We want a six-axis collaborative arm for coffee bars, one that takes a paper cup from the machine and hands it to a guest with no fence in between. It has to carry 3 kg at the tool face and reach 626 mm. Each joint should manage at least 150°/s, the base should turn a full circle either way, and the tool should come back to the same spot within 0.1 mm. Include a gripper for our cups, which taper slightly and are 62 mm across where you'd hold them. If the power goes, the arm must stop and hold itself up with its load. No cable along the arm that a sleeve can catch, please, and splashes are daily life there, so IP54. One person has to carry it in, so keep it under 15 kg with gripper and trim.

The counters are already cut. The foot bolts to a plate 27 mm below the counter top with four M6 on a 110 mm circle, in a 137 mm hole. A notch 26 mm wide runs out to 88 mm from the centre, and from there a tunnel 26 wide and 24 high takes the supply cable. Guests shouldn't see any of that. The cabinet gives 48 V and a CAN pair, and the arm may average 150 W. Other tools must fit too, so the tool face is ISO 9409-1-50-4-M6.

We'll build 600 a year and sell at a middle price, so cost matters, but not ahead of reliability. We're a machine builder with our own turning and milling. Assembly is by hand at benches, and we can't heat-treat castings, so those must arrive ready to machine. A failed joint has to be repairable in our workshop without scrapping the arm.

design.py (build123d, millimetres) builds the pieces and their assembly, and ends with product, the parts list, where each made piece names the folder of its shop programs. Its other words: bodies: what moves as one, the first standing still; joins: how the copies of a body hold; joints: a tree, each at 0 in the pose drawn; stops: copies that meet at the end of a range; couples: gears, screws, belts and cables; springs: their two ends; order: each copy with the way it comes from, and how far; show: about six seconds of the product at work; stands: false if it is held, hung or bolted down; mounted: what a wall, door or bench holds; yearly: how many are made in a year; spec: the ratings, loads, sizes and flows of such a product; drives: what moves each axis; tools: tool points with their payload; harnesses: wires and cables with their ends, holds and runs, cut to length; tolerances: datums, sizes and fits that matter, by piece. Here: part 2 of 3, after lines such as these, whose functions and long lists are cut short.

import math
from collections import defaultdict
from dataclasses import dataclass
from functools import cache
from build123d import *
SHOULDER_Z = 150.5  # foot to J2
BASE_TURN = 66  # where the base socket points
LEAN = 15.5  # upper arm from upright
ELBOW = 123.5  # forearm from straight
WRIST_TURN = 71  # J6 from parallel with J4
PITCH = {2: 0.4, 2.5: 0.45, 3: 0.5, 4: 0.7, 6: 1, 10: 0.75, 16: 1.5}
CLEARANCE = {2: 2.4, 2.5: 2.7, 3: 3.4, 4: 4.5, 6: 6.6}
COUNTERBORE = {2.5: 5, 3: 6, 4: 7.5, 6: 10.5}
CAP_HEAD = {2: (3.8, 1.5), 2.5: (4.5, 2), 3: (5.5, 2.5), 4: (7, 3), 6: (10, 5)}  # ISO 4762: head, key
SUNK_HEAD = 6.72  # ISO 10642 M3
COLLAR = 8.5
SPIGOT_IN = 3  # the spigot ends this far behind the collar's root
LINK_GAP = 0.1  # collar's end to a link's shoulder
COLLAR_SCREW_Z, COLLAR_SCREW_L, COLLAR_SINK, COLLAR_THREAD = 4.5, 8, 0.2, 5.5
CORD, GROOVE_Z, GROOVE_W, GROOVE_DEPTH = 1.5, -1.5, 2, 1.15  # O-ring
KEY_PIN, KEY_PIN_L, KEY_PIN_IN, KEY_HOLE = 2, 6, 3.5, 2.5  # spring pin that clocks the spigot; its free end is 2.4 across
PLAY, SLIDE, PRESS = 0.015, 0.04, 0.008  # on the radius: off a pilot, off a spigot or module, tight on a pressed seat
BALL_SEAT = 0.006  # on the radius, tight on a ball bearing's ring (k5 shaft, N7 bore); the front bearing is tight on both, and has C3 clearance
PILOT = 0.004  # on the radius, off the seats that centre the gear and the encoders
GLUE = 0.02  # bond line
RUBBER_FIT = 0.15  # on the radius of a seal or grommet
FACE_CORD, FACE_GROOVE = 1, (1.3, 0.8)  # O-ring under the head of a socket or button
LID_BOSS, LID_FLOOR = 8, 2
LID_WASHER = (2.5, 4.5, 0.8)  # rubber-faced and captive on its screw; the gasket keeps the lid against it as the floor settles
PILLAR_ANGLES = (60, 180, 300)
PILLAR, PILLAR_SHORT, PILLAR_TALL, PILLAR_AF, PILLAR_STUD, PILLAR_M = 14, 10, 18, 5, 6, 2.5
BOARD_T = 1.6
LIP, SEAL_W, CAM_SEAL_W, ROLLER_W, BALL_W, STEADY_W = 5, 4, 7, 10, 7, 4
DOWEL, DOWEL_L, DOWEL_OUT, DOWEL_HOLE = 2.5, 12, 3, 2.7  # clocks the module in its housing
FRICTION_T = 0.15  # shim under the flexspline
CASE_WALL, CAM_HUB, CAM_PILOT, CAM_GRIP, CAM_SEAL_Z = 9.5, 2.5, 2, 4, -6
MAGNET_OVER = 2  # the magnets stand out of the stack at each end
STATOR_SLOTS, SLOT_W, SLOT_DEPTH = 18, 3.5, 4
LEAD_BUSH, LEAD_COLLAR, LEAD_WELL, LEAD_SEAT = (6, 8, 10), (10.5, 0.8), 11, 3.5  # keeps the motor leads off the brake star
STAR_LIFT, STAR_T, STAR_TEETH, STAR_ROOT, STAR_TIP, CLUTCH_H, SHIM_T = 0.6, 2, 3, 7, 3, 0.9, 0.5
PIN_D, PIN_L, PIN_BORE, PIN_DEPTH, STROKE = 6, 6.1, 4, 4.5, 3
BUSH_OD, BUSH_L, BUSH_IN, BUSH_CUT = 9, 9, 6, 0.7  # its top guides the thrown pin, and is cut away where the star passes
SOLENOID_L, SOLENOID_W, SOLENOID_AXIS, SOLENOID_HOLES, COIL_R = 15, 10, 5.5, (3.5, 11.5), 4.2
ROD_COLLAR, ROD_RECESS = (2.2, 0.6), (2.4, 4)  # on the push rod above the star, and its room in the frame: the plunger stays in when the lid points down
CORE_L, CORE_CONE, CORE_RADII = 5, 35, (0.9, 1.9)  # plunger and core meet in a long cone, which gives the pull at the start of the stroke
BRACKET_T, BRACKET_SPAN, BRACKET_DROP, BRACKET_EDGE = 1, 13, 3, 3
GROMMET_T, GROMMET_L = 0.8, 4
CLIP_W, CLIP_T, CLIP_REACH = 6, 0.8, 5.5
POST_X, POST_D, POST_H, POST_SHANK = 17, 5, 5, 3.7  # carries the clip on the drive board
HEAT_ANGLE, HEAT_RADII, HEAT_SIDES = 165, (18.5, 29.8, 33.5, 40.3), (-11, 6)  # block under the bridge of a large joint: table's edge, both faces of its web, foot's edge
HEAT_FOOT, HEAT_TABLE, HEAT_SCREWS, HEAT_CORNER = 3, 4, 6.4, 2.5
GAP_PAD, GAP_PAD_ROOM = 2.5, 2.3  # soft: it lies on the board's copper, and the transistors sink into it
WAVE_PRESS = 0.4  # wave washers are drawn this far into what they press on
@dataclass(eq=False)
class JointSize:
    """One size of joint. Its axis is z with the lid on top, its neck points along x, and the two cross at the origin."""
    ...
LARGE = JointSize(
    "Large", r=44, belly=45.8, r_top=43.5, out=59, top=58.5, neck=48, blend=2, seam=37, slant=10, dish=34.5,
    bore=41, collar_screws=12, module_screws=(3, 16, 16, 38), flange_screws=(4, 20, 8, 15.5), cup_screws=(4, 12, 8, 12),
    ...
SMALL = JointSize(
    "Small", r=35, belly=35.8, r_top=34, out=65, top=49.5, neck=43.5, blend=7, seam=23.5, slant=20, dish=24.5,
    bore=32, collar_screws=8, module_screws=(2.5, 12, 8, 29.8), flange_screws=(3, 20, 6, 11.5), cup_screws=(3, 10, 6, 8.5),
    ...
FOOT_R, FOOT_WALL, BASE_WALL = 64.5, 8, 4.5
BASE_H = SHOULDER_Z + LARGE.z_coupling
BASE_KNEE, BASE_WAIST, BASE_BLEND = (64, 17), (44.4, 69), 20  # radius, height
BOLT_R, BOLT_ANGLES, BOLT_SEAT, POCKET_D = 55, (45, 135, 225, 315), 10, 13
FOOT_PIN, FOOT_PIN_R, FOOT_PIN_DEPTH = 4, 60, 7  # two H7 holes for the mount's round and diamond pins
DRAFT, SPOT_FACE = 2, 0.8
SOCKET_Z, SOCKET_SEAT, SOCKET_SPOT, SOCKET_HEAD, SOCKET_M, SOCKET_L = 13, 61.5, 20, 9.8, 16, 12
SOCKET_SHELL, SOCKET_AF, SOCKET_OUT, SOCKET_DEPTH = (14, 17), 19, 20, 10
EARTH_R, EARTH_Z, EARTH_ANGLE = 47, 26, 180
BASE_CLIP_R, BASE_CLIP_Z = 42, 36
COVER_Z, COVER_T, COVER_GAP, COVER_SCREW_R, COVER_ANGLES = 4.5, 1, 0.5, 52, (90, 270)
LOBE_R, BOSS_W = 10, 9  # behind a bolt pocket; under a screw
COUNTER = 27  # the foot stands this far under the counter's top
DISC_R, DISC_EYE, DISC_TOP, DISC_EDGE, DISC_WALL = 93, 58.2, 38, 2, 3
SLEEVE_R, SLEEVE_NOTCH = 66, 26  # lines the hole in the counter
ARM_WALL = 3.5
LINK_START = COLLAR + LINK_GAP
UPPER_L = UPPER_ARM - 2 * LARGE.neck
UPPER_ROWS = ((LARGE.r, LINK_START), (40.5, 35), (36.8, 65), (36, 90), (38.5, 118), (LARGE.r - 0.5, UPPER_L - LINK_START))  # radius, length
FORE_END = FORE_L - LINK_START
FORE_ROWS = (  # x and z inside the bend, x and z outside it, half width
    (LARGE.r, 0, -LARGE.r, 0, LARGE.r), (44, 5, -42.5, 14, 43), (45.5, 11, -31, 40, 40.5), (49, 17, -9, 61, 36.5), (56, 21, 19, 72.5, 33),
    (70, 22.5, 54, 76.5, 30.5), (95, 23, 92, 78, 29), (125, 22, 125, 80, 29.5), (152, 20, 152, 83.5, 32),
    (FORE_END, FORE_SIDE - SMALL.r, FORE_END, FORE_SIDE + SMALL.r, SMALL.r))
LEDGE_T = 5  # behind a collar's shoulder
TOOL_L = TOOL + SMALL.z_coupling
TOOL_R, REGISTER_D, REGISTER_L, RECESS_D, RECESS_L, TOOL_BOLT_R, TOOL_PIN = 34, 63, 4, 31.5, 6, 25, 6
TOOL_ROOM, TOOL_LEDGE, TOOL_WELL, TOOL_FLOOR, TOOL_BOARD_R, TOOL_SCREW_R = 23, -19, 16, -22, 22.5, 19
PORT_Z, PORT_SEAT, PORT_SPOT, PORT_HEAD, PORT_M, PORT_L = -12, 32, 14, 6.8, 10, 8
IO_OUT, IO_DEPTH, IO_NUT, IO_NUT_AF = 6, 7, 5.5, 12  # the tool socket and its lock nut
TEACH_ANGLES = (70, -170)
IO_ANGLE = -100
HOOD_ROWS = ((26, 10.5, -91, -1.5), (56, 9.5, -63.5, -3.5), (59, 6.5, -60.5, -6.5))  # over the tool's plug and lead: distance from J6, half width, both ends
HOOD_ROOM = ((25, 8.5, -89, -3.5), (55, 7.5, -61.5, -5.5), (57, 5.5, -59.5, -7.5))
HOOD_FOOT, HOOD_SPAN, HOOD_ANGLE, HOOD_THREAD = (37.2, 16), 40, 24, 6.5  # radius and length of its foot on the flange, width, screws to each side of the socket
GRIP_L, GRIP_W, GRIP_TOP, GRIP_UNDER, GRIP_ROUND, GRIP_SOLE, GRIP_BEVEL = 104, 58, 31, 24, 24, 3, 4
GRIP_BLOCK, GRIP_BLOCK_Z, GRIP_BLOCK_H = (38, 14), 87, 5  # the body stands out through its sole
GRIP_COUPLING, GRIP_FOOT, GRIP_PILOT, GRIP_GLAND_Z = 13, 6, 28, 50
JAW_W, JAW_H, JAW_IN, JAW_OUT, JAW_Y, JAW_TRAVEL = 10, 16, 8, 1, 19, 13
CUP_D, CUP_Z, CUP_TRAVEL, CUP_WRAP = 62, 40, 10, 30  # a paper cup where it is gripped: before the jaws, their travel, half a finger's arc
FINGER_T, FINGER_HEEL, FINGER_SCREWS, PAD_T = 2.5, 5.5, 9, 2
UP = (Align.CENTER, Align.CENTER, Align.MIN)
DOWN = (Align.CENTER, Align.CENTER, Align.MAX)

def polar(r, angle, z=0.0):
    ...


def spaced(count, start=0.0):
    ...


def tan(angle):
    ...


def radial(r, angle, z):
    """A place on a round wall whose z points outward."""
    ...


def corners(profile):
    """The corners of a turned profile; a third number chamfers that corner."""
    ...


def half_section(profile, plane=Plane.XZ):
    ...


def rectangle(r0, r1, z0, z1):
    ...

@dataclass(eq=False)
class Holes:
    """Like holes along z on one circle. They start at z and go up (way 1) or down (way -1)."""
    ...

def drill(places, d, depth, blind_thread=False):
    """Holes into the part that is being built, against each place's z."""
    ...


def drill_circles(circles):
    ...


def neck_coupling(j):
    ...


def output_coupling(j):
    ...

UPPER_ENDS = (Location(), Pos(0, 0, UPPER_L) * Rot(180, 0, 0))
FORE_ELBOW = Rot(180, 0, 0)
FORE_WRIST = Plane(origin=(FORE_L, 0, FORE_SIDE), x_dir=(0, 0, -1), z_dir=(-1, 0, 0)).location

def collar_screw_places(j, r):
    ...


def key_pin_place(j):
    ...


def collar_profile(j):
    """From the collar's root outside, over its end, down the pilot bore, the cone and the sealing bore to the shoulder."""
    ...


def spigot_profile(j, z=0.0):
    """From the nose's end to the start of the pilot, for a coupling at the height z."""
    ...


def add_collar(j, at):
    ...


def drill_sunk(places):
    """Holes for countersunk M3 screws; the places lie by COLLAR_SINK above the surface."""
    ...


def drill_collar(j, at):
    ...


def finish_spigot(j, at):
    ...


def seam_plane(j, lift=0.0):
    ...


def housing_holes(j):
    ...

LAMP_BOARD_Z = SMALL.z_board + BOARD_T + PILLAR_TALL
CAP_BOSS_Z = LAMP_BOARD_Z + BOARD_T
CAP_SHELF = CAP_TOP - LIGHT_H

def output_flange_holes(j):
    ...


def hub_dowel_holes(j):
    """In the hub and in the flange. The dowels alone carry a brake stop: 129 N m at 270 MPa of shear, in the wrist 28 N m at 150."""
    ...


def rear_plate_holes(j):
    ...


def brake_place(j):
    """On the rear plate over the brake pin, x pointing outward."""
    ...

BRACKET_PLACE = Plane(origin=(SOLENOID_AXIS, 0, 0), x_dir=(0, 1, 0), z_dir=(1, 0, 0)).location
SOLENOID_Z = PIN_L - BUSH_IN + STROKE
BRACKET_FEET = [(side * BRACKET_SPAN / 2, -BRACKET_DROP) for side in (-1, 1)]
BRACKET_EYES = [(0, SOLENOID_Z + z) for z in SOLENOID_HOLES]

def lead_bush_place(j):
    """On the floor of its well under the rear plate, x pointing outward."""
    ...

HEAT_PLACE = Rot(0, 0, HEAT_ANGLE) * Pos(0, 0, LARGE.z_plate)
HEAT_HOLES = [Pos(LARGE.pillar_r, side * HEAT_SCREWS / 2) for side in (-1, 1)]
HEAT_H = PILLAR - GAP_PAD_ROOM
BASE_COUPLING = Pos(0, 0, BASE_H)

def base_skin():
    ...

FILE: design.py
@cache
def base_room():
    """The hollow under the base, less the lobes behind the bolt pockets and the screws' bosses."""
    ledge, foot = BASE_H - SPIGOT_IN - LEDGE_T, FOOT_R - FOOT_WALL
    with BuildPart() as room:
        revolve(half_section([(0, 0), (foot, 0), (foot - 1, COUNTER), (BASE_WAIST[0] - BASE_WALL - 0.5, BASE_WAIST[1]), (LARGE.throat - 1.5, ledge), (0, ledge)]), Axis.Z)
        with Locations(*[polar(BOLT_R, a) for a in BOLT_ANGLES]):
            Cone(LOBE_R, LOBE_R + BASE_H * tan(DRAFT), BASE_H, align=UP, mode=Mode.SUBTRACT)
        for holes in base_holes()[1:]:
            with BuildSketch(Plane.XY.offset(holes.z)):
                with PolarLocations(holes.radius + BOSS_W, len(holes.angles), holes.angles[0]):
                    SlotCenterToCenter(2 * BOSS_W, BOSS_W)
            extrude(amount=ledge - holes.z, taper=-DRAFT, mode=Mode.SUBTRACT)
    return room.part


def base_holes():
    return [Holes("foot bolts", BOLT_R, BOLT_ANGLES, 0, 1, CLEARANCE[6], BOLT_SEAT, through=True),
            Holes("earth screw", EARTH_R, (EARTH_ANGLE,), EARTH_Z, 1, 4, 8.5, True),
            Holes("cover screws", COVER_SCREW_R, COVER_ANGLES, COVER_Z, 1, 3, 8, True),
            Holes("clip screw", BASE_CLIP_R, (0,), BASE_CLIP_Z, 1, PILLAR_M, 5.5, True)]


def foot_pin_holes():
    return Holes("locating pins", FOOT_PIN_R, COVER_ANGLES, 0, 1, FOOT_PIN, FOOT_PIN_DEPTH)


def make_base():
    with BuildPart() as base:
        add(base_skin())
        add(base_room(), mode=Mode.SUBTRACT)
        drill([BASE_COUPLING], 2 * LARGE.throat, BASE_H)
        add_collar(LARGE, BASE_COUPLING)
        drill_collar(LARGE, BASE_COUPLING)
        drill_circles([*base_holes(), foot_pin_holes()])
        drill([Pos(polar(BOLT_R, a, BOLT_SEAT + SPOT_FACE)) for a in BOLT_ANGLES], POCKET_D - 0.5, SPOT_FACE)
        drill([radial(FOOT_R, 0, SOCKET_Z)], SOCKET_SPOT, FOOT_R - SOCKET_SEAT)
        drill([radial(FOOT_R, 0, SOCKET_Z)], SOCKET_M, FOOT_WALL + 3)
    return base.part


def make_base_cover():
    with BuildPart() as cover:
        with BuildSketch():
            Circle(FOOT_R - FOOT_WALL - COVER_GAP)
            with Locations(*[polar(BOLT_R, a) for a in BOLT_ANGLES]):
                Circle(LOBE_R + COVER_GAP, mode=Mode.SUBTRACT)
            with Locations(*[polar(COVER_SCREW_R, a) for a in COVER_ANGLES]):
                Circle(CLEARANCE[3] / 2, mode=Mode.SUBTRACT)
        extrude(amount=COVER_T)
    return cover.part


def disc_underside():
    """From the sleeve's foot inside, up to the eye."""
    return [(SLEEVE_R, 0), (SLEEVE_R - 0.4, DISC_TOP - DISC_WALL - 2), (DISC_EYE, DISC_TOP - DISC_WALL)]


def disc_notch():
    with BuildPart(mode=Mode.PRIVATE) as notch:
        with BuildSketch(Plane.YZ.offset(DISC_EYE)):
            Trapezoid(SLEEVE_NOTCH, COUNTER - 2, 90 - DRAFT, align=(Align.CENTER, Align.MIN))
        extrude(amount=DISC_R - DISC_EYE)
    return notch.part


def make_station_disc():
    with BuildPart() as disc:
        revolve(half_section([*disc_underside(), (DISC_EYE + 0.2, DISC_TOP), (DISC_R - 0.05, COUNTER + DISC_EDGE), (DISC_R, COUNTER), (DISC_R - 4, COUNTER),
                              (SLEEVE_R + 2, DISC_TOP - DISC_WALL - 2.7, 0.8), (SLEEVE_R + 1.6, 0)]), Axis.Z)
        add(disc_notch(), mode=Mode.SUBTRACT)
    return disc.part


@cache
def upper_arm_skin():
    with BuildPart() as skin:
        with BuildSketch(Plane.YZ):
            with BuildLine():
                Spline(*UPPER_ROWS)
                Polyline(UPPER_ROWS[-1], (0, UPPER_ROWS[-1][1]), (0, LINK_START), UPPER_ROWS[0])
            make_face()
        revolve(axis=Axis.Z)
    return skin.part


@cache
def upper_arm_room(past=SPIGOT_IN):
    throat, start = LARGE.link_throat, LINK_START
    rows = [(UPPER_ROWS[0][0] - ARM_WALL - 1.5, start + 9), *[(r - ARM_WALL, z) for r, z in UPPER_ROWS[1:-1]], (UPPER_ROWS[-1][0] - ARM_WALL - 2.5, UPPER_L - start - 9)]
    with BuildPart() as room:
        with BuildSketch(Plane.YZ):
            with BuildLine():
                Spline(*rows)
                Polyline(rows[-1], (throat, UPPER_L - start), (throat, UPPER_L + past), (0, UPPER_L + past), (0, -past), (throat, -past), (throat, start), rows[0])
            make_face()
        revolve(axis=Axis.Z)
    return room.part


def add_spigot(j, at):
    revolve(at * half_section([(0, -SPIGOT_IN), *spigot_profile(j), (j.spigot - SLIDE, LINK_START), (0, LINK_START)]), Axis.Z.located(at))


def make_upper_arm():
    with BuildPart() as arm:
        add(upper_arm_skin())
        for end in UPPER_ENDS:
            add_spigot(LARGE, end)
        add(upper_arm_room(), mode=Mode.SUBTRACT)
        for end in UPPER_ENDS:
            finish_spigot(LARGE, end)
    return arm.part


@cache
def forearm_loft(wall=0.0):
    """Two halves through oval sections, which meet on the parting."""
    rows = []
    for x0, z0, x1, z1, half in FORE_ROWS:
        middle, across = Vector(x0 + x1, 0, z0 + z1) / 2, Vector(x0 - x1, 0, z0 - z1) / 2
        across -= across.normalized() * wall
        rows.append([middle + across * c + Vector(0, (half - wall) * s, 0) for c, s, _ in (polar(1, angle) for angle in range(0, 181, 10))])
    side = Face.make_surface_from_array_of_points(rows, tol=0.005, min_deg=3)
    skin = Shell([side, side.mirror(Plane.XZ)])
    ends = [Face(Wire(skin.edges().sort_by(Axis.Z)[:2])), Face(Wire(skin.edges().sort_by(Axis.X)[-2:]))]
    return Solid(Shell([*skin.faces(), *ends]))


@cache
def forearm_room(past=0.0):
    ledge = SPIGOT_IN + LEDGE_T
    with BuildPart() as room:
        add(forearm_loft(ARM_WALL))
        split(bisect_by=Plane.XY.offset(ledge))
        split(bisect_by=Plane.YZ.offset(FORE_END - LEDGE_T), keep=Keep.BOTTOM)
        with Locations((0, 0, ledge)):
            Cylinder(LARGE.throat, ledge + COLLAR + past, align=DOWN)
        with Locations(FORE_WRIST * Pos(0, 0, LINK_START + LEDGE_T)):
            Cylinder(SMALL.link_throat, LINK_START + ledge + past, align=DOWN)
    return room.part


def make_forearm():
    with BuildPart() as arm:
        add(forearm_loft())
        add_spigot(SMALL, FORE_WRIST)
        add(forearm_room(), mode=Mode.SUBTRACT)
        add_collar(LARGE, FORE_ELBOW)
        drill_collar(LARGE, FORE_ELBOW)
        finish_spigot(SMALL, FORE_WRIST)
    return arm.part


def tool_flange_profile():
    face, j = -TOOL_L, SMALL
    return [(RECESS_D / 2, face, 0.5), (REGISTER_D / 2 - PLAY, face, 0.5), (REGISTER_D / 2 - PLAY, face + REGISTER_L), (TOOL_R, face + REGISTER_L, 1), (j.r, 0),
            *collar_profile(j), (TOOL_ROOM, -SPIGOT_IN, 0.5), (TOOL_ROOM, TOOL_LEDGE), (TOOL_WELL, TOOL_LEDGE), (TOOL_WELL, TOOL_FLOOR),
            (0, TOOL_FLOOR), (0, face + RECESS_L), (RECESS_D / 2, face + RECESS_L)]


def tool_flange_holes():
    return [Holes("tool bolts", TOOL_BOLT_R, BOLT_ANGLES, -TOOL_L, 1, 6, 8, True),
            Holes("tool pin", TOOL_BOLT_R, (0,), -TOOL_L, 1, TOOL_PIN, 7),  # H7
            Holes("board screws", TOOL_SCREW_R, (20, 200), TOOL_LEDGE, -1, PILLAR_M, 5.5, True)]


def make_tool_flange():
    ports = [radial(SMALL.r, a, PORT_Z) for a in (*TEACH_ANGLES, IO_ANGLE)]
    with BuildPart() as flange:
        revolve(half_section(tool_flange_profile()), Axis.Z)
        drill_collar(SMALL, Location())
        drill_circles(tool_flange_holes())
        drill(ports, PORT_SPOT, SMALL.r - PORT_SEAT)
        drill(ports, PORT_M, SMALL.r - TOOL_ROOM + 1)
        drill(hood_screw_places(SMALL.r), 3, HOOD_THREAD, True)
    return flange.part


def hood_screw_places(r, socket=IO_ANGLE):
    """On the tool flange, or with the socket at 0 on the hood itself."""
    return [radial(r, socket + side * HOOD_ANGLE, PORT_Z) for side in (-1, 1)]


def hood_sections(rows, corner):
    sections = []
    for x, half, low, high in rows:
        with BuildSketch(Plane.YZ.offset(x), mode=Mode.PRIVATE) as section:
            with Locations((0, (low + high) / 2)):
                RectangleRounded(2 * half, high - low, corner)
        sections.append(section.sketch)
    return sections


def make_lead_hood():
    """Covers the gripper's plug and lead, so that no sleeve catches them; x points along the tool socket."""
    r, length = HOOD_FOOT
    low, high = PORT_Z - length / 2, PORT_Z + length / 2
    with BuildPart() as hood:
        revolve(half_section([(0, low), (r, low, 1), (r, high, 1), (0, high)]), Axis.Z)
        with Locations((TOOL_ROOM, 0, PORT_Z)):
            Box(TOOL_R, HOOD_SPAN, length, align=(Align.MIN, Align.CENTER, Align.CENTER), mode=Mode.INTERSECT)
        loft(hood_sections(HOOD_ROWS, 4), ruled=True)
        loft(hood_sections(HOOD_ROOM, 2), ruled=True, mode=Mode.SUBTRACT)
        revolve(half_section([(0, 0), (SMALL.r + PLAY, 0), (TOOL_R + PLAY, REGISTER_L - TOOL_L), (TOOL_R + PLAY, -TOOL_L), (0, -TOOL_L)]), Axis.Z, mode=Mode.SUBTRACT)
        with Locations(Rot(0, 0, -IO_ANGLE) * Pos(0, -GRIP_W / 2 - LINK_GAP, -TOOL_L)):  # the gripper's side
            Box(GRIP_W, GRIP_W, GRIP_L, align=(Align.CENTER, Align.MIN, Align.MAX), mode=Mode.SUBTRACT)
        drill_sunk(hood_screw_places(r + COLLAR_SINK, 0))
    return hood.part


def make_tool_board():
    with BuildPart() as board:
        with BuildSketch():
            Circle(TOOL_BOARD_R)
            with Locations(*[polar(TOOL_SCREW_R, a) for a in tool_flange_holes()[2].angles]):
                Circle(CLEARANCE[PILLAR_M] / 2, mode=Mode.SUBTRACT)
        extrude(amount=BOARD_T)
    return board.part


CUP_CENTRE = Vector(CUP_TRAVEL - JAW_Y, CUP_Z)  # from a jaw: outward, and away from the flange
FINGER_R, FINGER_CRANK = CUP_D / 2 + PAD_T, 90 - CUP_WRAP
FINGER_HOLES = [(side * FINGER_SCREWS / 2, -1) for side in (-1, 1)]


def cup_arc(r):
    return [CUP_CENTRE + polar(r, side * CUP_WRAP) for side in (-1, 0, 1)]


def finger_knee(r, z):
    """Where the tangent from the arc of this radius comes down to the height z."""
    start = cup_arc(r)[0]
    return Vector(start.X - (start.Y - z) / tan(FINGER_CRANK), z)


def make_finger():
    """A strip that is cranked out from the jaw and curved round the cup; the pair closes from 82 to 56, and its open mouth is 73.7 wide."""
    inner, outer = cup_arc(FINGER_R), cup_arc(FINGER_R + FINGER_T)
    with BuildPart() as finger:
        with BuildSketch(Plane.YZ):
            with BuildLine():
                FilletPolyline((-FINGER_HEEL, 0), finger_knee(FINGER_R + FINGER_T, 0), outer[0], radius=2 * FINGER_T)
                ThreePointArc(*outer)
                Line(outer[2], inner[2])
                ThreePointArc(*inner)
                FilletPolyline((-FINGER_HEEL, FINGER_T), finger_knee(FINGER_R, FINGER_T), inner[0], radius=FINGER_T)
                Line((-FINGER_HEEL, FINGER_T), (-FINGER_HEEL, 0))
            make_face()
        extrude(amount=JAW_H / 2, both=True)
        drill([Pos(x, y, FINGER_T) for x, y in FINGER_HOLES], CLEARANCE[3], FINGER_T)
    return finger.part


def make_finger_pad():
    inner, outer = cup_arc(CUP_D / 2), cup_arc(FINGER_R)
    with BuildPart() as pad:
        with BuildSketch(Plane.YZ):
            with BuildLine():
                ThreePointArc(*outer)
                Line(outer[2], inner[2])
                ThreePointArc(*inner)
                Line(inner[0], outer[0])
            make_face()
        extrude(amount=JAW_H / 2, both=True)
    return pad.part


# ================================================================ bought parts
def make_ring(bore, outside, high, edge=0.0):
    with BuildPart() as ring:
        revolve(half_section([(*p, edge) if edge else p for p in rectangle(bore / 2, outside / 2, 0, high)]), Axis.Z)
    return ring.part


def hexagon(across, z):
    with BuildSketch(Plane.XY.offset(z), mode=Mode.PRIVATE) as flat:
        RegularPolygon(across / 2, 6, major_radius=False, rotation=30)
    return flat.sketch


def make_cap_screw(m, length):
    head, key = CAP_HEAD[m]
    with BuildPart() as screw:
        revolve(half_section([(0, -length), (m / 2, -length, 0.12 * m), (m / 2, 0), (head / 2, 0), (head / 2, m, 0.1 * m), (0, m)]), Axis.Z)
        extrude(hexagon(key, m), -0.55 * m, mode=Mode.SUBTRACT)
    return screw.part


def make_collar_screw():
    with BuildPart() as screw:
        revolve(half_section([(0, -COLLAR_SCREW_L), (1.5, -COLLAR_SCREW_L, 0.3), (1.5, 1.5 - SUNK_HEAD / 2), (SUNK_HEAD / 2, 0), (0, 0)]), Axis.Z)
        extrude(hexagon(2, 0), -1.3, mode=Mode.SUBTRACT)
    return screw.part


def make_pillar(length):
    with BuildPart() as pillar:
        extrude(hexagon(PILLAR_AF, 0), length)
        Cylinder(PILLAR_M / 2, PILLAR_STUD, align=DOWN)
        drill([Pos(0, 0, length)], PILLAR_M, PILLAR_STUD)
    return pillar.part


def make_key_pin():
    with BuildPart() as pin:
        revolve(half_section([(0.6, 0), (KEY_PIN / 2, 0, 0.2), (KEY_PIN / 2, KEY_PIN_L, 0.2), (0.6, KEY_PIN_L)]), Axis.Z, 345)
    return pin.part


def make_dowel(d, length):
    with BuildPart() as pin:
        Cylinder(d / 2, length, align=UP)
        chamfer(pin.edges().filter_by(GeomType.CIRCLE), min(0.15 * d, 0.5))
    return pin.part


def make_lead_bush():
    (bore, outside, length), (collar, thick) = LEAD_BUSH, LEAD_COLLAR
    seat = outside / 2 + GLUE
    with BuildPart() as bush:
        revolve(half_section([(bore / 2, -thick, 0.6), (collar / 2, -thick), (collar / 2, 0), (seat, 0), (seat, length, 0.3), (bore / 2, length, 0.3)]), Axis.Z)
    return bush.part


def make_gap_pad():
    with BuildPart() as pad:
        with Locations((HEAT_RADII[0], HEAT_SIDES[0], HEAT_H)):
            Box(HEAT_RADII[2] - HEAT_RADII[0], HEAT_SIDES[1] - HEAT_SIDES[0], GAP_PAD, align=Align.MIN)
    return pad.part


def make_clip_post():
    shank = POST_SHANK / 2 + GLUE  # knurled
    with BuildPart() as post:
        revolve(half_section([(PILLAR_M / 2, 0.1 - BOARD_T), (shank, 0.1 - BOARD_T, 0.2), (shank, 0), (POST_D / 2, 0), (POST_D / 2, POST_H, 0.2), (PILLAR_M / 2, POST_H)]), Axis.Z)
    return post.part


def clip_eye(j):
    """Its y and z from the screw; the wires run along x."""
    return (CLIP_REACH, j.bundle / 2 + CLIP_T)


def make_cable_clip(j):
    with BuildPart() as clip:
        with BuildSketch(Plane.YZ):
            with Locations((-CLIP_W / 2, 0)):
                Rectangle(CLIP_W / 2 + CLIP_REACH, 2 * CLIP_T, align=(Align.MIN, Align.MIN))
            with Locations(clip_eye(j)):
                Circle(j.bundle / 2 + CLIP_T)
                Circle(j.bundle / 2, mode=Mode.SUBTRACT)
        extrude(amount=CLIP_W / 2, both=True)
        Hole(CLEARANCE[PILLAR_M] / 2)
    return clip.part


def make_o_ring(inner_r, cord):
    with BuildPart() as ring:
        Torus(inner_r + cord / 2, cord / 2)
    return ring.part


def make_lip_seal(size, wide):
    bore, outside = size[0] / 2 - 2 * RUBBER_FIT, size[1] / 2 + RUBBER_FIT
    with BuildPart() as seal:
        revolve(half_section([(bore + 1.2, 0), (outside, 0), (outside, wide, 0.4), (outside - 1.4, wide), (outside - 1.4, 1.2), (bore + 2, 1.2),
                              (bore + 1.2, wide - 0.4), (bore, wide - 0.8), (bore, wide - 1.4)]), Axis.Z)
    return seal.part


def make_grommet(j, bore=None):
    """Lines the cable tube's end; with a bore of the bundle's size it grips the wires."""
    inner, tube = (bore or j.tube_bore - 2 * GROMMET_T) / 2, j.tube_bore / 2 + RUBBER_FIT
    with BuildPart() as grommet:
        revolve(half_section([(inner, -GROMMET_L), (tube, -GROMMET_L, 0.3), (tube, 0), (j.tube_end_r, 0), (j.tube_end_r, GROMMET_T), (inner, GROMMET_T, 0.5)]), Axis.Z)
    return grommet.part


def make_ball_ring(size, outer, wide=BALL_W):
    bore, outside = size
    middle, ball, mid, corner = bore / 2 + 0.16 * (outside - bore), 0.23 * wide, wide / 2, 0.04 * wide
    edge, seat = (middle + 0.25, outside / 2) if outer else (middle, bore / 2)
    with BuildPart() as ring:
        with BuildSketch(Plane.XZ):
            with BuildLine():
                Polyline(corners([(edge, mid + ball), (edge, wide), (seat, wide, corner), (seat, 0, corner), (edge, 0), (edge, mid - ball)]))
                ThreePointArc((edge, mid - ball), (edge - ball / 2, mid), (edge, mid + ball))
            make_face()
        revolve(axis=Axis.Z)
    return ring.part


def make_roller_ring(j, outer):
    pitch, half, mid = sum(j.roller) / 4 - 0.25, 2.7, ROLLER_W / 2
    edge, seat = (pitch + 0.25, j.roller[1] / 2) if outer else (pitch, j.roller[0] / 2)
    with BuildPart() as ring:
        revolve(half_section([(seat, 0, 0.5), (edge, 0), (edge, mid - half), (edge + half, mid), (edge, mid + half), (edge, ROLLER_W), (seat, ROLLER_W, 0.5)]), Axis.Z)
    return ring.part


def make_toothed_ring(j):
    outside, wide, pitch = j.gear[:3]
    m, _, count, r = j.ring_screws
    with BuildPart() as ring:
        revolve(half_section([(0.501 * pitch, -wide), (outside / 2, -wide, 0.5), (outside / 2, 0, 0.5), (0.501 * pitch, 0)]), Axis.Z)
        with PolarLocations(r, count):
            Hole(CLEARANCE[m] / 2)
    return ring.part


def make_flexspline(j):
    _, wide, pitch, length, boss, thick, _ = j.gear
    r, wall, bore = 0.4965 * pitch, 0.012 * pitch, j.gear[6] / 2
    m, _, count, circle = j.cup_screws
    with BuildPart() as cup:
        revolve(half_section([(bore, 0, 0.3), (boss / 2, 0), (boss / 2, wall), (r - wall / 2, wall, 3 * wall), (r - wall / 2, length - wide - wall), (r, length - wide), (r, length),
                              (r - 1.5 * wall, length), (r - 1.5 * wall, 2 * wall, 2.5 * wall), (boss / 2, 2 * wall), (boss / 2, thick), (bore, thick)]), Axis.Z)
        with PolarLocations(circle, count):
            Hole(CLEARANCE[m] / 2)
    return cup.part


def make_friction_shim(j):
    m, _, count, circle = j.cup_screws
    with BuildPart() as shim:
        add(make_ring(j.gear[6] + 0.5, j.gear[4], FRICTION_T))
        with PolarLocations(circle, count):
            Hole(CLEARANCE[m] / 2)
    return shim.part


def make_wave_generator(j):
    """The hollow cam with its thin ball bearing and the seat of the inner grease seal; z = 0 is the toothed ring's upper face."""
    _, wide, pitch = j.gear[:3]
    m, _, count, circle = j.cam_screws
    bore, seat, floor = j.tube_r + 0.5, j.front[0] / 2 + BALL_SEAT + PILOT, CAM_HUB - CAM_PILOT
    seal, mouth = j.cam_seal[1] / 2, CAM_SEAL_Z - CAM_SEAL_W
    with BuildPart() as cam:
        revolve(half_section([(bore, floor - CAM_GRIP), (seal - 0.7, floor - CAM_GRIP), (seal - 0.7, CAM_SEAL_Z), (seal, CAM_SEAL_Z), (seal, mouth, 0.5),
                              (seal + 1.5, mouth, 0.3), (seal + 1.5, -wide), (0.475 * pitch, -wide, 0.4), (0.475 * pitch, -0.3),
                              (seat + 1.7, -0.3), (seat + 1.7, CAM_HUB), (seat, CAM_HUB), (seat, floor), (bore, floor)]), Axis.Z)
        revolve(half_section(rectangle(0.38 * pitch, 0.44 * pitch, -1.5, 0)), Axis.Z, mode=Mode.SUBTRACT)  # between the races
        with PolarLocations(circle, count):
            Hole(CLEARANCE[m] / 2)
    return cam.part


def make_stator(j):
    with BuildPart() as stack:
        add(make_ring(j.motor[3], j.motor[0], j.motor[1], 0.3))
        add(make_windings(j), mode=Mode.SUBTRACT)
    return stack.part


def make_windings(j):
    outside, stack, tall, bore, _, rim = j.motor
    inner, outer = bore / 2 + 1.3, outside / 2 - rim
    with BuildPart() as windings:
        for root, end in ((0, -tall), (stack, stack + tall)):
            revolve(half_section([(inner, root), (outer, root), (outer, end, 0.3), (inner, end, 1.2)]), Axis.Z)
            with Locations((0, 0, end)):
                with PolarLocations((inner + outer) / 2, STATOR_SLOTS, 180 / STATOR_SLOTS):  # between the coils
                    Box(outer - inner + 2, 0.8, 1.5 * tall, mode=Mode.SUBTRACT)
        with PolarLocations((inner + outer) / 2, STATOR_SLOTS, 180 / STATOR_SLOTS):  # in the slots
            Box(SLOT_DEPTH, SLOT_W, stack, align=UP)
    return windings.part


def make_rotor(j):
    return make_ring(j.motor[4], j.motor[3] - 1.2, j.motor[1] + 2 * MAGNET_OVER, 0.3)

def make_wave_washer(bore, outside, sheet, high, waves):
    wave = (high + WAVE_PRESS - sheet) / 2
    rims = [Edge.make_spline([polar(d / 2, a, wave + wave * math.cos(math.radians(waves * a))) for a in spaced(12 * waves)], periodic=True) for d in (bore, outside)]
    with BuildPart() as washer:
        extrude(Face.make_surface_from_curves(*rims), amount=sheet, dir=(0, 0, 1))
    return washer.part


def make_circlip(j):
    groove, thick, wide, lug = j.circlip
    with BuildPart() as ring:
        with BuildSketch():
            with Locations((0, 0.2 * wide)):
                Circle(groove / 2 + 0.8 * wide)
            Rectangle(3 * lug, groove, align=(Align.CENTER, Align.MAX))
            Circle(groove / 2 + lug, mode=Mode.INTERSECT)
            Circle(groove / 2, mode=Mode.SUBTRACT)
            Rectangle(lug - 0.4, groove, align=(Align.CENTER, Align.MAX), mode=Mode.SUBTRACT)
            with Locations(*[(side * lug, -groove / 2 - 0.3 * lug) for side in (-1, 1)]):
                Circle(lug / 4, mode=Mode.SUBTRACT)
        extrude(amount=thick)
    return ring.part


def pole_profile(play=0.0):
    """The plunger from its tip to its full diameter, or with play its seat in the core."""
    tip, root = CORE_RADII
    top = CORE_L + (root - tip) / tan(CORE_CONE / 2)
    return [(tip + play, CORE_L), (root + play, top), (2 + play, top)]


def make_solenoid():
    with BuildPart() as frame:
        with Locations((SOLENOID_AXIS - SOLENOID_W / 2, 0, 0)):
            Box(SOLENOID_W, SOLENOID_W, SOLENOID_L, align=UP)
        with Locations((SOLENOID_AXIS - SOLENOID_W / 2 - 2, 0, 1)):
            Box(SOLENOID_W, SOLENOID_W, SOLENOID_L - 2, align=UP, mode=Mode.SUBTRACT)
        Cylinder(COIL_R, SOLENOID_L, align=UP)
        Hole(0.85)
        revolve(half_section([(0, CORE_L), *pole_profile(0.05), (2.05, SOLENOID_L), (0, SOLENOID_L)]), Axis.Z, mode=Mode.SUBTRACT)
        drill([Rot(180, 0, 0)], *ROD_RECESS)
        drill([radial(SOLENOID_AXIS, 0, z) for z in SOLENOID_HOLES], 2, 2.7)
    return frame.part


def make_plunger():
    collar, thick = ROD_COLLAR
    with BuildPart() as plunger:
        revolve(half_section([(0, -STROKE), (0.75, -STROKE), (0.75, 0), (collar / 2, 0), (collar / 2, thick), (0.75, thick), (0.75, CORE_L),
                              *pole_profile(), (2, SOLENOID_L + 2, 0.3), (0, SOLENOID_L + 2)]), Axis.Z)
    return plunger.part


def panel_neck(m, length, head):
    """The threaded neck of a socket or button, and the underside of its head with the O-ring's groove."""
    wide, deep = FACE_GROOVE
    return [(0, -length), (m / 2, -length, PITCH[m] / 2), (m / 2, deep), (m / 2 + wide, deep), (m / 2 + wide, 0), (head, 0)]


def make_base_socket():
    """M17 hybrid: 48 V and earth on its power pins, CAN on two signal pins, and the screen of the cable's data pair on its shell."""
    (bore, shell), floor = (d / 2 for d in SOCKET_SHELL), SOCKET_OUT - SOCKET_DEPTH
    with BuildPart() as socket:
        revolve(half_section([*panel_neck(SOCKET_M, SOCKET_L, SOCKET_HEAD), (SOCKET_HEAD, 3.5), (shell, 3.5), (shell, SOCKET_OUT, 0.5), (bore, SOCKET_OUT), (bore, floor), (0, floor)]), Axis.Z)
        extrude(hexagon(SOCKET_AF, 3.5), 3)
        for d, count, start, span in ((1, 4, 0, 200), (0.6, 5, 195, 150)):
            with Locations((0, 0, floor)):
                with PolarLocations(4.2, count, start, span):
                    Cylinder(d / 2, 7, align=UP)
    return socket.part


def make_teach_button():
    with BuildPart() as button:
        revolve(half_section([*panel_neck(PORT_M, PORT_L, PORT_HEAD), (PORT_HEAD, 2, 0.6), (4.5, 2), (4.5, 1), (4.2, 1), (4.2, 2.3, 0.3), (0, 2.3)]), Axis.Z)
    return button.part


def make_tool_socket():
    """M8, 8 pins, IEC 61076-2-104. It is screwed in with thread sealant until its key points at the gripper, and locked by the nut."""
    with BuildPart() as socket:
        revolve(half_section([(0, -PORT_L), (PORT_M / 2, -PORT_L, 0.4), (PORT_M / 2, IO_OUT, 0.4), (4, IO_OUT), (4, IO_OUT - IO_DEPTH), (0, IO_OUT - IO_DEPTH)]), Axis.Z)
    return socket.part


def make_socket_nut():
    with BuildPart() as nut:
        revolve(half_section([*panel_neck(PORT_M, PORT_L, PORT_HEAD)[2:], (PORT_HEAD, IO_NUT, 0.4), (PORT_M / 2, IO_NUT)]), Axis.Z)
        with Locations(*[radial(IO_NUT_AF / 2, angle, IO_NUT) for angle in spaced(6)]):
            Box(IO_NUT, IO_NUT_AF, 1, align=UP, mode=Mode.SUBTRACT)
    return nut.part


PLUG_BEND, PLUG_ARM = IO_OUT + 11, 18


def make_tool_plug():
    with BuildPart() as plug:
        revolve(half_section([(0, 0), (4, 0), (4, IO_OUT), (5, IO_OUT), (5, IO_OUT + 5), (4.5, IO_OUT + 5), (4.5, PLUG_BEND + 4.5, 1.5), (0, PLUG_BEND + 4.5)]), Axis.Z)
        with Locations(radial(0, 0, PLUG_BEND)):
            Cone(4, 3, PLUG_ARM, align=UP)
    return plug.part


def gripper_section(z, top, shrink):
    with BuildSketch(Plane.XY.offset(z), mode=Mode.PRIVATE) as section:
        with Locations((-GRIP_UNDER, 0)):
            Rectangle(GRIP_UNDER + top, GRIP_W - 2 * shrink, align=(Align.MIN, Align.CENTER))
        fillet(section.vertices().group_by(Axis.X)[-1], GRIP_ROUND - 3 * shrink)
    return section.sketch


GRIP_GLAND = Plane(origin=(-6, GRIP_W / 2 - 3, GRIP_GLAND_Z), z_dir=(0, 1, -1)).location
GLAND_L = 12
GRIP_SCREWS = [radial(GRIP_PILOT / 2 + 5, angle, GRIP_COUPLING - 5) for angle in (90, 180)]


def make_gripper_coupling():
    with BuildPart() as coupling:
        extrude(gripper_section(0, GRIP_TOP, 0), GRIP_COUPLING)
        Cylinder(RECESS_D / 2 - PLAY, RECESS_L - 2, align=DOWN)
        with Locations(*[polar(TOOL_BOLT_R, a, GRIP_COUPLING) for a in BOLT_ANGLES]):
            CounterBoreHole(CLEARANCE[6] / 2, COUNTERBORE[6] / 2, GRIP_COUPLING - GRIP_FOOT)
        drill([Pos(TOOL_BOLT_R, 0, 0) * Rot(180, 0, 0)], TOOL_PIN + 0.05, 7)
        drill([Pos(0, 0, GRIP_COUPLING)], GRIP_PILOT, GRIP_COUPLING - 2)
        drill([at * Rot(180, 0, 0) for at in GRIP_SCREWS], COUNTERBORE[4], GRIP_W)
        drill(GRIP_SCREWS, CLEARANCE[4], GRIP_PILOT / 2)
    return coupling.part


def make_gripper_body():
    with BuildPart() as body:
        loft([gripper_section(GRIP_COUPLING, GRIP_TOP, 0), gripper_section((GRIP_COUPLING + GRIP_L) / 2, GRIP_TOP - 3, 0.6), gripper_section(GRIP_L, GRIP_TOP - 11, 2.5)])
        split(bisect_by=Plane(origin=(GRIP_TOP - 11 - GRIP_BEVEL, 0, GRIP_L), z_dir=(1, 0, 1)), keep=Keep.BOTTOM)
        with Locations((0, 0, GRIP_COUPLING)):
            Cylinder(GRIP_PILOT / 2 - PLAY, GRIP_COUPLING - 3, align=DOWN)
        drill(GRIP_SCREWS, 4, 14)
        with BuildSketch(Plane.YZ.offset(1 - GRIP_UNDER)):
            with Locations((0, GRIP_BLOCK_Z)):
                RectangleRounded(*GRIP_BLOCK, 2)
        extrude(amount=-1 - GRIP_SOLE - GRIP_BLOCK_H)
        with Locations(GRIP_GLAND):
            Cylinder(3.5, GLAND_L, align=UP)
        with Locations((0, 0, GRIP_L)):  # the jaws' guide
            Box(JAW_H + 0.1, 2 * JAW_Y + JAW_W, JAW_IN, align=DOWN, mode=Mode.SUBTRACT)
        with Locations((0, 0, GRIP_L - JAW_IN)):
            Box(JAW_H + 4.1, 2 * JAW_Y + JAW_W, 3.1, align=UP, mode=Mode.SUBTRACT)
    return body.part


def make_gripper_sole():
    with BuildPart() as sole:
        with BuildSketch(Plane.YZ.offset(-GRIP_UNDER)):
            with Locations((0, GRIP_COUPLING)):
                RectangleRounded(GRIP_W - 5, GRIP_L - GRIP_COUPLING, 3, align=(Align.CENTER, Align.MIN))
            with Locations((0, GRIP_BLOCK_Z)):
                RectangleRounded(*GRIP_BLOCK, 2, mode=Mode.SUBTRACT)
        extrude(amount=-GRIP_SOLE)
    return sole.part


def make_gripper_jaw():
    with BuildPart() as jaw:
        Box(JAW_H, JAW_W, JAW_IN + JAW_OUT - 0.05, align=DOWN)
        with Locations((0, 0, 0.05 - JAW_IN - JAW_OUT)):
            Box(JAW_H + 4, JAW_W, 3, align=UP)
        drill([Pos(*p) for p in FINGER_HOLES], 3, 6)
    return jaw.part


# ================================================================ where every copy lies, what it moves with, and when it goes in
PLACES, BODIES, JOINS = defaultdict(list), defaultdict(list), []
JOINTS, COUPLES, DRIVES, STOPS, SPRINGS = [], [], [], [], []
FLIP = Rot(180, 0, 0)


def point(at, *local):
    return [round(v, 3) for v in (at * Pos(*local)).position]


def way(at, *local):
    return [round(v, 6) for v in (at * Pos(*(local or (0, 0, 1)))).position - at.position]


def place(piece, body, *places):
    """Adds copies of a piece to a body, and gives their names."""
    names = [f"{piece}-{len(PLACES[piece]) + k + 1}" for k in range(len(places))]
    PLACES[piece] += places
    BODIES[body] += names
    return names


def latest(piece):
    return [f"{piece}-{len(PLACES[piece])}"]


def join(a, b, how):
    JOINS.append([a[0], b[0], how])


def put(names, at=None, travel=30):
    """A step in which the copies come in against the z of a place."""
    return {"put": names, "from": way(at), "travel": travel} if at else {"put": names}


def group(name, steps, at, travel):
    return [{"group": name, "steps": steps}, put(["@" + name], at, travel)]


def screws(piece, body, places, travel=30):
    return put(place(piece, body, *places), places[0], travel)


BASE = Rot(0, 0, BASE_TURN)
ANGLES = (90 - BASE_TURN, LEAN, ELBOW, 180 - LEAN - ELBOW, WRIST_TURN, 0)  # from the upright arm
J1 = Pos(0, 0, SHOULDER_Z) * Rot(0, 0, 90)
J2 = J1 * neck_coupling(LARGE) * Rot(0, 0, 180 - ANGLES[1]) * output_coupling(LARGE).inverse()
UPPER = J2 * neck_coupling(LARGE)
J3 = UPPER * UPPER_ENDS[1] * neck_coupling(LARGE).inverse()
FORE = J3 * output_coupling(LARGE) * Rot(0, 0, 180 - ANGLES[2]) * FORE_ELBOW.inverse()
J4 = FORE * FORE_WRIST * neck_coupling(SMALL).inverse()
J5 = J4 * output_coupling(SMALL) * Rot(0, 0, 180 + ANGLES[3]) * neck_coupling(SMALL).inverse()
J6 = J5 * output_coupling(SMALL) * Rot(0, 0, 180 + ANGLES[4]) * neck_coupling(SMALL).inverse()
FLANGE = J6 * output_coupling(SMALL) * Rot(0, 0, ANGLES[5])
GRIPPER = FLANGE * Pos(0, 0, -TOOL_L) * FLIP


@dataclass
class ArmAxis:
    name: str
    size: JointSize
    at: Location  # the housing
    collar: Location  # the collar that its output flange sits in
    housing: str  # the bodies of the two
    output: str
    sense: int  # the positive turn, about the housing's z
    reach: float  # each way from the upright arm
    speed: float


AXES = [
    ArmAxis("J1", LARGE, J1, BASE * BASE_COUPLING, "shoulder", "base", 1, 360, 180),
    ArmAxis("J2", LARGE, J2, J1 * neck_coupling(LARGE), "upper arm", "shoulder", -1, 175, 180),
    ArmAxis("J3", LARGE, J3, FORE * FORE_ELBOW, "upper arm", "forearm", -1, 175, 180),
    ArmAxis("J4", SMALL, J4, J5 * neck_coupling(SMALL), "forearm", "wrist 1", 1, 175, 220),
    ArmAxis("J5", SMALL, J5, J6 * neck_coupling(SMALL), "wrist 1", "wrist 2", 1, 360, 220),
    ArmAxis("J6", SMALL, J6, FLANGE, "wrist 2", "tool", -1, 360, 220),
]
LINKS = ["base", "shoulder", "upper arm", "forearm", "wrist 1", "wrist 2", "tool"]
# The ranges are the controller's limits; within them it also keeps the wrist off the upper arm, and the arm off the counter
RATIO = 100
# Rated and peak. Large: 0.75 N m x 100 at 70%; its gear bears 64 and 107. Small: the gear's limits; its motor gives 17.
TORQUE = {LARGE: (52, 105), SMALL: (11, 28)}


def screw_circle(at, screw, z):
    return [at * Pos(polar(screw[3], angle, z)) for angle in spaced(screw[2])]


def gear_steps(a, out):
    """Flexspline and tube on the hub, the gear case on the roller bearing, and the toothed ring over the cup while it is still round."""
    j, n = a.size, a.size.name
    hub, tube, case = place(f"{n} output hub", a.output, out), place(f"{n} cable tube", a.output, out), place(f"{n} gear case", a.housing, a.at)
    inner, outer = place(f"{n} roller bearing inner", a.output, out * Pos(0, 0, j.z_roller)), place(f"{n} roller bearing outer", a.housing, a.at * Pos(0, 0, j.z_roller))
    dowels = place(f"{n} hub dowel", a.output, *[out * p for p in hub_dowel_holes(j)[0].places(j.hub_dowels[1] / 2)])
    for pressed in tube + dowels:
        join([pressed], hub, "press")
    return [
        put(hub), put(dowels, a.at * FLIP), put(inner + outer, a.at * FLIP),
        put(place(f"{n} friction shim", a.output, out * Pos(0, 0, j.z_hub)), a.at), put(place(f"{n} flexspline", a.output, out * Pos(0, 0, j.z_cup)), a.at),
        screws(f"{n} flexspline screw", a.output, screw_circle(out, j.cup_screws, j.z_cup + j.gear[5]), 50),
        put(tube, a.at, 70), put(case, a.at, 100), put(place(f"{n} toothed ring", a.housing, a.at * Pos(0, 0, j.z_gear)), a.at, 80),
        screws("Toothed ring screw", a.housing, screw_circle(a.at, j.ring_screws, j.z_gear), 80),
    ]


def motor_steps(a):
    """Motor, cam and inner seal in the drive case; the cam is turned as it enters the cup, and tie screws close the module."""
    j, n, spin, below = a.size, a.size.name, a.name + " rotor", a.at * FLIP
    z = lambda height: a.at * Pos(0, 0, height)
    case = place(f"{n} drive case", a.housing, a.at)
    stator = place(f"{n} stator", a.housing, z(j.z_stack)) + place(f"{n} windings", a.housing, z(j.z_stack))
    front = place(f"{n} front bearing outer", a.housing, z(j.z_front)), place(f"{n} front bearing inner", spin, z(j.z_front))
    shaft, rotor = place(f"{n} rotor shaft", spin, a.at), place(f"{n} rotor", spin, z(j.z_stack - MAGNET_OVER))
    rear = place(f"{n} rear bearing outer", a.housing, z(j.z_rear)), place(f"{n} rear bearing inner", spin, z(j.z_rear))
    cam, seal = place(f"{n} wave generator", spin, z(j.z_gear)), place(f"{n} cam seal", spin, z(j.z_cam_seal) * FLIP)
    plate, bush = place(f"{n} rear plate", a.housing, a.at), place("Lead bush", a.housing, a.at * lead_bush_place(j))
    join(stator, case, "glue")
    join(rotor, shaft, "glue")
    for pair in ((front[0], case), (front[1], shaft), (rear[1], shaft), (seal, cam), (bush, plate)):
        join(*pair, "press")
    housing_moves = LINKS.index(a.housing) > LINKS.index(a.output)
    COUPLES.append({"follows": spin, "drive": a.name, "ratio": RATIO if housing_moves else -RATIO, "between": cam + latest(f"{n} flexspline"), "unit": True})
    DRIVES.append({"joint": a.name, "by": [stator[0], rotor[0]], "rated": TORQUE[j][0], "peak": TORQUE[j][1], "speed": a.speed, "brake": True})
    motor = [put(case), put(front[0] + front[1], a.at, 40), put(stator, a.at, 40),
             *group(spin, [put(shaft), put(rotor, below, 40), put(rear[0] + rear[1], a.at)], a.at, 50),
             put(cam, below), screws("Cam screw", spin, [p * FLIP for p in screw_circle(a.at, j.cam_screws, j.z_front - CAM_PILOT - CAM_GRIP)]), put(seal, below)]
    return [
        *group(a.name + " motor", motor, a.at, 80),
        put(place(f"{n} preload washer", a.housing, z(j.z_rear + BALL_W - WAVE_PRESS / 2)), a.at),  # stronger than the cam's thrust at peak torque
        *group(a.name + " plate", [put(plate), put(bush, below)], a.at, 40),
        screws("Plate screw", a.housing, [a.at * p for p in rear_plate_holes(j)[0].places()], 70),
    ]


def brake_steps(a):
    j, n, spin, slide, at = a.size, a.size.name, a.name + " rotor", a.name + " brake", a.at * brake_place(a.size)
    z = lambda height: a.at * Pos(0, 0, height)
    plate, floor, side = latest(f"{n} rear plate"), at * Pos(0, 0, -BUSH_IN), at * BRACKET_PLACE
    bush, spring, pin = place("Brake bush", a.housing, floor), place("Brake spring", a.housing, floor), place("Brake pin", slide, floor)
    frame, plunger = place("Solenoid", a.housing, at * Pos(0, 0, SOLENOID_Z)), place("Solenoid plunger", slide, at * Pos(0, 0, SOLENOID_Z))
    join(bush, plate, "press")
    JOINTS.append({"name": slide, "type": "slide", "on": a.housing, "moves": slide, "at": point(floor), "axis": way(at), "range": [0, STROKE]})
    STOPS.extend([{"joint": slide, "at": 0, "between": pin + plate}, {"joint": slide, "at": STROKE, "between": pin + frame}])
    SPRINGS.append({"copy": spring[0], "from": [a.housing, point(floor)], "to": [slide, point(floor, 0, 0, PIN_DEPTH)]})
    # The motor backs the tooth off the pin, and the 6 V coil gets 12 V for 0.2 s: at 90 C it starts with 0.5 N, and then holds with 1 N on half duty
    DRIVES.append({"joint": slide, "by": frame + plunger, "rated": 1, "peak": 1.5, "speed": 150})
    star, clutch = place(f"{n} brake star", a.name + " star", z(j.z_star)), place(f"{n} clutch washer", spin, z(j.z_star + STAR_T - WAVE_PRESS / 2))
    JOINTS.append({"name": a.name + " clutch", "type": "hinge", "on": spin, "moves": a.name + " star", "at": point(a.at), "axis": way(a.at), "holds_by": clutch + star})  # slips only when the pin stops a running rotor
    solenoid = [put(frame + plunger), put(place("Solenoid bracket", a.housing, side), side),
                screws("Solenoid screw", a.housing, [side * Pos(*eye, BRACKET_T) for eye in BRACKET_EYES])]
    return [
        put(bush, at), put(spring, at), put(pin, at),
        put(place(f"{n} brake spacer", spin, a.at), a.at),
        put(star, a.at), put(clutch, a.at),
        put(place(f"{n} shim", spin, z(j.z_circlip - SHIM_T)), a.at),  # picked by thickness: the star slips at 0.9 N m, in the wrist at 0.19
        put(place(f"{n} circlip", spin, z(j.z_circlip)), a.at),
        *group(a.name + " solenoid", solenoid, at, 30),
        screws("Bracket screw", a.housing, [side * Pos(*foot, BRACKET_T) for foot in BRACKET_FEET]),
    ]


def heat_steps(a):
    """The wrist's bridges lose 0.4 W, and need no block."""
    if a.size is not LARGE:
        return []
    at = a.at * HEAT_PLACE
    block, pad = place("Heat block", a.housing, at), place("Thermal pad", a.housing, at)
    join(pad, block, "glue")
    return [put(block, at), screws("Heat block screw", a.housing, [at * hole * Pos(0, 0, HEAT_FOOT) for hole in HEAT_HOLES]), put(pad, at)]


def pillar_places(a, z):
    return [a.at * Rot(0, 0, angle) * Pos(a.size.pillar_r, 0, z) for angle in PILLAR_ANGLES]


def upper_pillar_step(a, which):
    return screws("Tall pillar" if a is AXES[-1] else "Short pillar", a.housing, pillar_places(a, a.size.z_board + BOARD_T)[which])


def clip_place(a):
    return a.at * Pos(POST_X, -CLIP_REACH, a.size.z_board + BOARD_T + POST_H)


def clip_steps(j, body, at):
    return [put(place(f"{j.name} cable clip", body, at), at, 40), screws("Clip screw", body, [at * Pos(0, 0, 2 * CLIP_T)], 40)]


def encoder_steps(a, out):
    """The tube's steady bearing, and the drive board between the two magnet rings; both carriers stop on shoulders, and come off again."""
    j, n, spin = a.size, a.size.name, a.name + " rotor"
    steady = place(f"{n} steady bearing outer", spin, a.at * Pos(0, 0, j.z_steady)) + place(f"{n} steady bearing inner", a.output, out * Pos(0, 0, j.z_steady))
    board, post = place(f"{n} drive board", a.housing, a.at * Pos(0, 0, j.z_board)), place("Clip post", a.housing, clip_place(a) * Pos(0, 0, -POST_H))
    grommet, rings = place(f"{n} grommet", a.output, out * Pos(0, 0, j.z_tube[1])), {}
    for kind, body, at, z, side in (("motor", spin, a.at, j.z_motor_ring, a.at), ("output", a.output, out, j.z_output_ring, a.at * FLIP)):
        carrier, magnet = place(f"{n} {kind} carrier", body, at), place("Encoder ring", body, at * Pos(0, 0, z))
        join(magnet, carrier, "glue")
        rings[kind] = group(f"{a.name} {kind} ring", [put(carrier), put(magnet, side)], a.at, 30)
    for pair in ((latest(f"{n} motor carrier"), latest(f"{n} rotor shaft")), (grommet, latest(f"{n} cable tube")), (post, board)):
        join(*pair, "press")
    return [put(steady, a.at), *rings["motor"], screws("Pillar", a.housing, pillar_places(a, j.z_plate)),
            *group(a.name + " board", [put(board), put(post, a.at)], a.at, 30), *rings["output"], put(grommet, a.at), upper_pillar_step(a, slice(2))]


def o_ring_step(j, body, at):
    return put(place(f"{j.name} O ring", body, at * Pos(0, 0, GROOVE_Z + GROOVE_W / 2)), at * FLIP, 10)


def joint_steps(a):
    """A whole joint: the module goes into the housing from the lid's side, and is screwed from the output's.
    The bus is threaded while both ends of the tube lie open; the slit grip is laid round it and pressed home, and the clip is closed last."""
    j, n, below = a.size, a.size.name, a.at * FLIP
    out = a.collar * output_coupling(j).inverse()
    near, far = sorted((a.housing, a.output), key=LINKS.index)
    angle, axis = ANGLES[AXES.index(a)], way(a.at, 0, 0, a.sense)
    JOINTS.append({"name": a.name, "type": "hinge", "on": near, "moves": far, "at": point(a.at), "axis": axis, "range": [-a.reach - angle, a.reach - angle]})
    JOINTS.append({"name": a.name + " rotor", "type": "hinge", "on": a.housing, "moves": a.name + " rotor", "at": point(a.at), "axis": axis})
    housing, seal = place(f"{n} housing", a.housing, a.at), place(f"{n} lip seal", a.housing, a.at * Pos(0, 0, -j.out))
    module = gear_steps(a, out) + motor_steps(a) + brake_steps(a) + heat_steps(a) + encoder_steps(a, out)
    (module_holes, dowel_hole), hub_holes = housing_holes(j), output_flange_holes(j)[0]
    dowel = place("Module dowel", a.housing, a.at * dowel_hole.places(dowel_hole.depth + DOWEL_OUT)[0])
    grommet = place(f"{n} grommet" if a is AXES[0] else f"{n} cable grip", a.output, out * Pos(0, 0, j.z_tube[0]) * FLIP)
    for pair in ((seal, housing), (dowel, housing), (grommet, latest(f"{n} cable tube"))):
        join(*pair, "press")
    return [
        put(housing), put(dowel, below), *group(a.name + " module", module, a.at, 130),
        screws(f"{n} module screw", a.housing, [a.at * p for p in module_holes.places(module_holes.sink[1])]),
        put(seal, below), put(place(f"{n} output flange", a.output, out), below),
        screws(f"{n} flange screw", a.output, [out * p for p in hub_holes.places(hub_holes.sink[1])]),
        put(grommet, below), *([] if a is AXES[0] else clip_steps(j, a.housing, clip_place(a))), o_ring_step(j, a.output, a.collar),
    ]


def key_pin_step(j, body, at, owner):
    pin = place("Key pin", body, at * key_pin_place(j) * Pos(0, 0, -KEY_PIN_L / 2))
    join(pin, [owner], "press")
    return put(pin, at, 20)


def closing_steps(j, body, at, owner):
    """The screws round a collar, and the band over them."""
    band = place(f"{j.name} band", body, at * Rot(0, 0, 180 * (way(at, 1, 0, 0)[1] < 0)))  # slit to the back
    join(band, [owner], "glue")
    return [*[screws("Collar screw", body, [at * p], 14) for p in collar_screw_places(j, j.collar - COLLAR_SINK)], {"put": band, "in_place": "opened"}]


def joint_with_pin(a):
    steps = joint_steps(a)
    return [*steps, key_pin_step(a.size, a.housing, a.at * neck_coupling(a.size), steps[0]["put"][0])]


def lid_steps(a):
    """The last pillar goes in once the bus is plugged; then gasket and lid."""
    j = a.size
    pillar = upper_pillar_step(a, slice(2, None))
    gasket = put(place(f"{j.name} gasket", a.housing, a.at * seam_plane(j).location), a.at, 50)
    join(gasket["put"], [gasket["put"][0].replace("gasket", "housing")], "glue")
    if a is not AXES[-1]:
        return [pillar, gasket, put(place(f"{j.name} lid", a.housing, a.at), a.at, 50),
                put(place("Lid washer", a.housing, *pillar_places(a, j.z_boss + LID_FLOOR)), a.at), screws("Lid screw", a.housing, pillar_places(a, j.z_boss + LID_FLOOR + LID_WASHER[2]))]
    cap, light = place("Cap", a.housing, a.at), place("Light ring", a.housing, a.at * Pos(0, 0, CAP_SHELF))
    join(light, cap, "glue")  # a ring of adhesive tape, which seals the windows and is peeled to reach the cap's screws
    return [pillar, gasket, put(place("Lamp board", a.housing, a.at * Pos(0, 0, LAMP_BOARD_Z)), a.at),
            put(place("Pause button", a.housing, a.at * Pos(0, 0, CAP_BOSS_Z)), a.at), put(cap, a.at, 60),
            screws("Cap screw", a.housing, pillar_places(a, CAP_BOSS_Z + LID_FLOOR)), put(light, a.at)]


BASE_SOCKET = BASE * radial(SOCKET_SEAT, 0, SOCKET_Z)
EARTH = BASE * base_holes()[1].places()[0]
BASE_CLIP = BASE * base_holes()[3].places()[0] * Rot(0, 0, 90)
LUG_T = 0.8
TEACH = [FLANGE * radial(PORT_SEAT, angle, PORT_Z) for angle in TEACH_ANGLES]
TOOL_SOCKET = FLANGE * radial(PORT_SEAT, IO_ANGLE, PORT_Z)


def panel_steps(piece, ring, body, at):
    return [put(place(ring, body, at * Pos(0, 0, FACE_GROOVE[1] / 2)), at), screws(piece, body, [at])]


def base_steps():
    return [put(place("Base", "base", BASE)), *panel_steps("Base socket", "Socket O ring", "base", BASE_SOCKET), screws("Earth screw", "base", [EARTH * Pos(0, 0, LUG_T)], 40),
            key_pin_step(LARGE, "base", AXES[0].collar, "Base-1"), put(place("Station disc", "base", BASE), BASE, 100)]


def tool_flange_steps():
    return [put(place("Tool flange", "tool", FLANGE)), key_pin_step(SMALL, "tool", FLANGE, "Tool flange-1"),
            put(place("Tool board", "tool", FLANGE * Pos(0, 0, TOOL_LEDGE)), FLANGE, 40),
            screws("Board screw", "tool", [FLANGE * p for p in tool_flange_holes()[2].places(-BOARD_T)], 40),
            *[step for at in TEACH for step in panel_steps("Teach button", "Port O ring", "tool", at)],
            screws("Tool socket", "tool", [TOOL_SOCKET]), *panel_steps("Socket nut", "Port O ring", "tool", TOOL_SOCKET)]


def gripper_steps():
    jaws = {"left jaw": GRIPPER * Pos(0, JAW_Y, GRIP_L + JAW_OUT), "right jaw": GRIPPER * Rot(0, 0, 180) * Pos(0, JAW_Y, GRIP_L + JAW_OUT)}
    pin = place("Tool pin", "tool", GRIPPER * Pos(TOOL_BOLT_R, 0, -TOOL_PIN))
    join(pin, ["Tool flange-1"], "press")
    unit, fingers = place("Gripper body", "tool", GRIPPER) + place("Gripper sole", "tool", GRIPPER), []
    for name, at in jaws.items():
        jaw = place("Gripper jaw", name, at)
        unit += jaw
        JOINTS.append({"name": name, "type": "slide", "on": "tool", "moves": name, "at": point(at), "axis": way(at, 0, -1, 0), "range": [0, JAW_TRAVEL]})
        DRIVES.append({"joint": name, "by": unit[:1] + jaw, "rated": 50, "peak": 50, "speed": 40, "brake": True})  # one motor moves both jaws through a self-locking screw
        finger, pad = place("Finger", name, at), place("Finger pad", name, at)
        join(pad, finger, "glue")
        fingers += [*group(name + " finger", [put(finger), put(pad, at * Rot(90, 0, 0))], at, 30), screws("Finger screw", name, [at * Pos(*p, FINGER_T) for p in FINGER_HOLES])]
    return [put(pin, GRIPPER), put(place("Gripper coupling", "tool", GRIPPER), GRIPPER),
            screws("Tool bolt", "tool", [GRIPPER * Pos(polar(TOOL_BOLT_R, angle, GRIP_FOOT)) for angle in BOLT_ANGLES]),
            put(unit, GRIPPER), *[screws("Gripper screw", "tool", [GRIPPER * at]) for at in GRIP_SCREWS],
            *fingers, screws("Tool plug", "tool", [TOOL_SOCKET]),
            put(place("Lead hood", "tool", FLANGE * Rot(0, 0, IO_ANGLE)), TOOL_SOCKET, 40),
            *[screws("Collar screw", "tool", [FLANGE * at]) for at in hood_screw_places(HOOD_FOOT[0] - COLLAR_SINK)]]
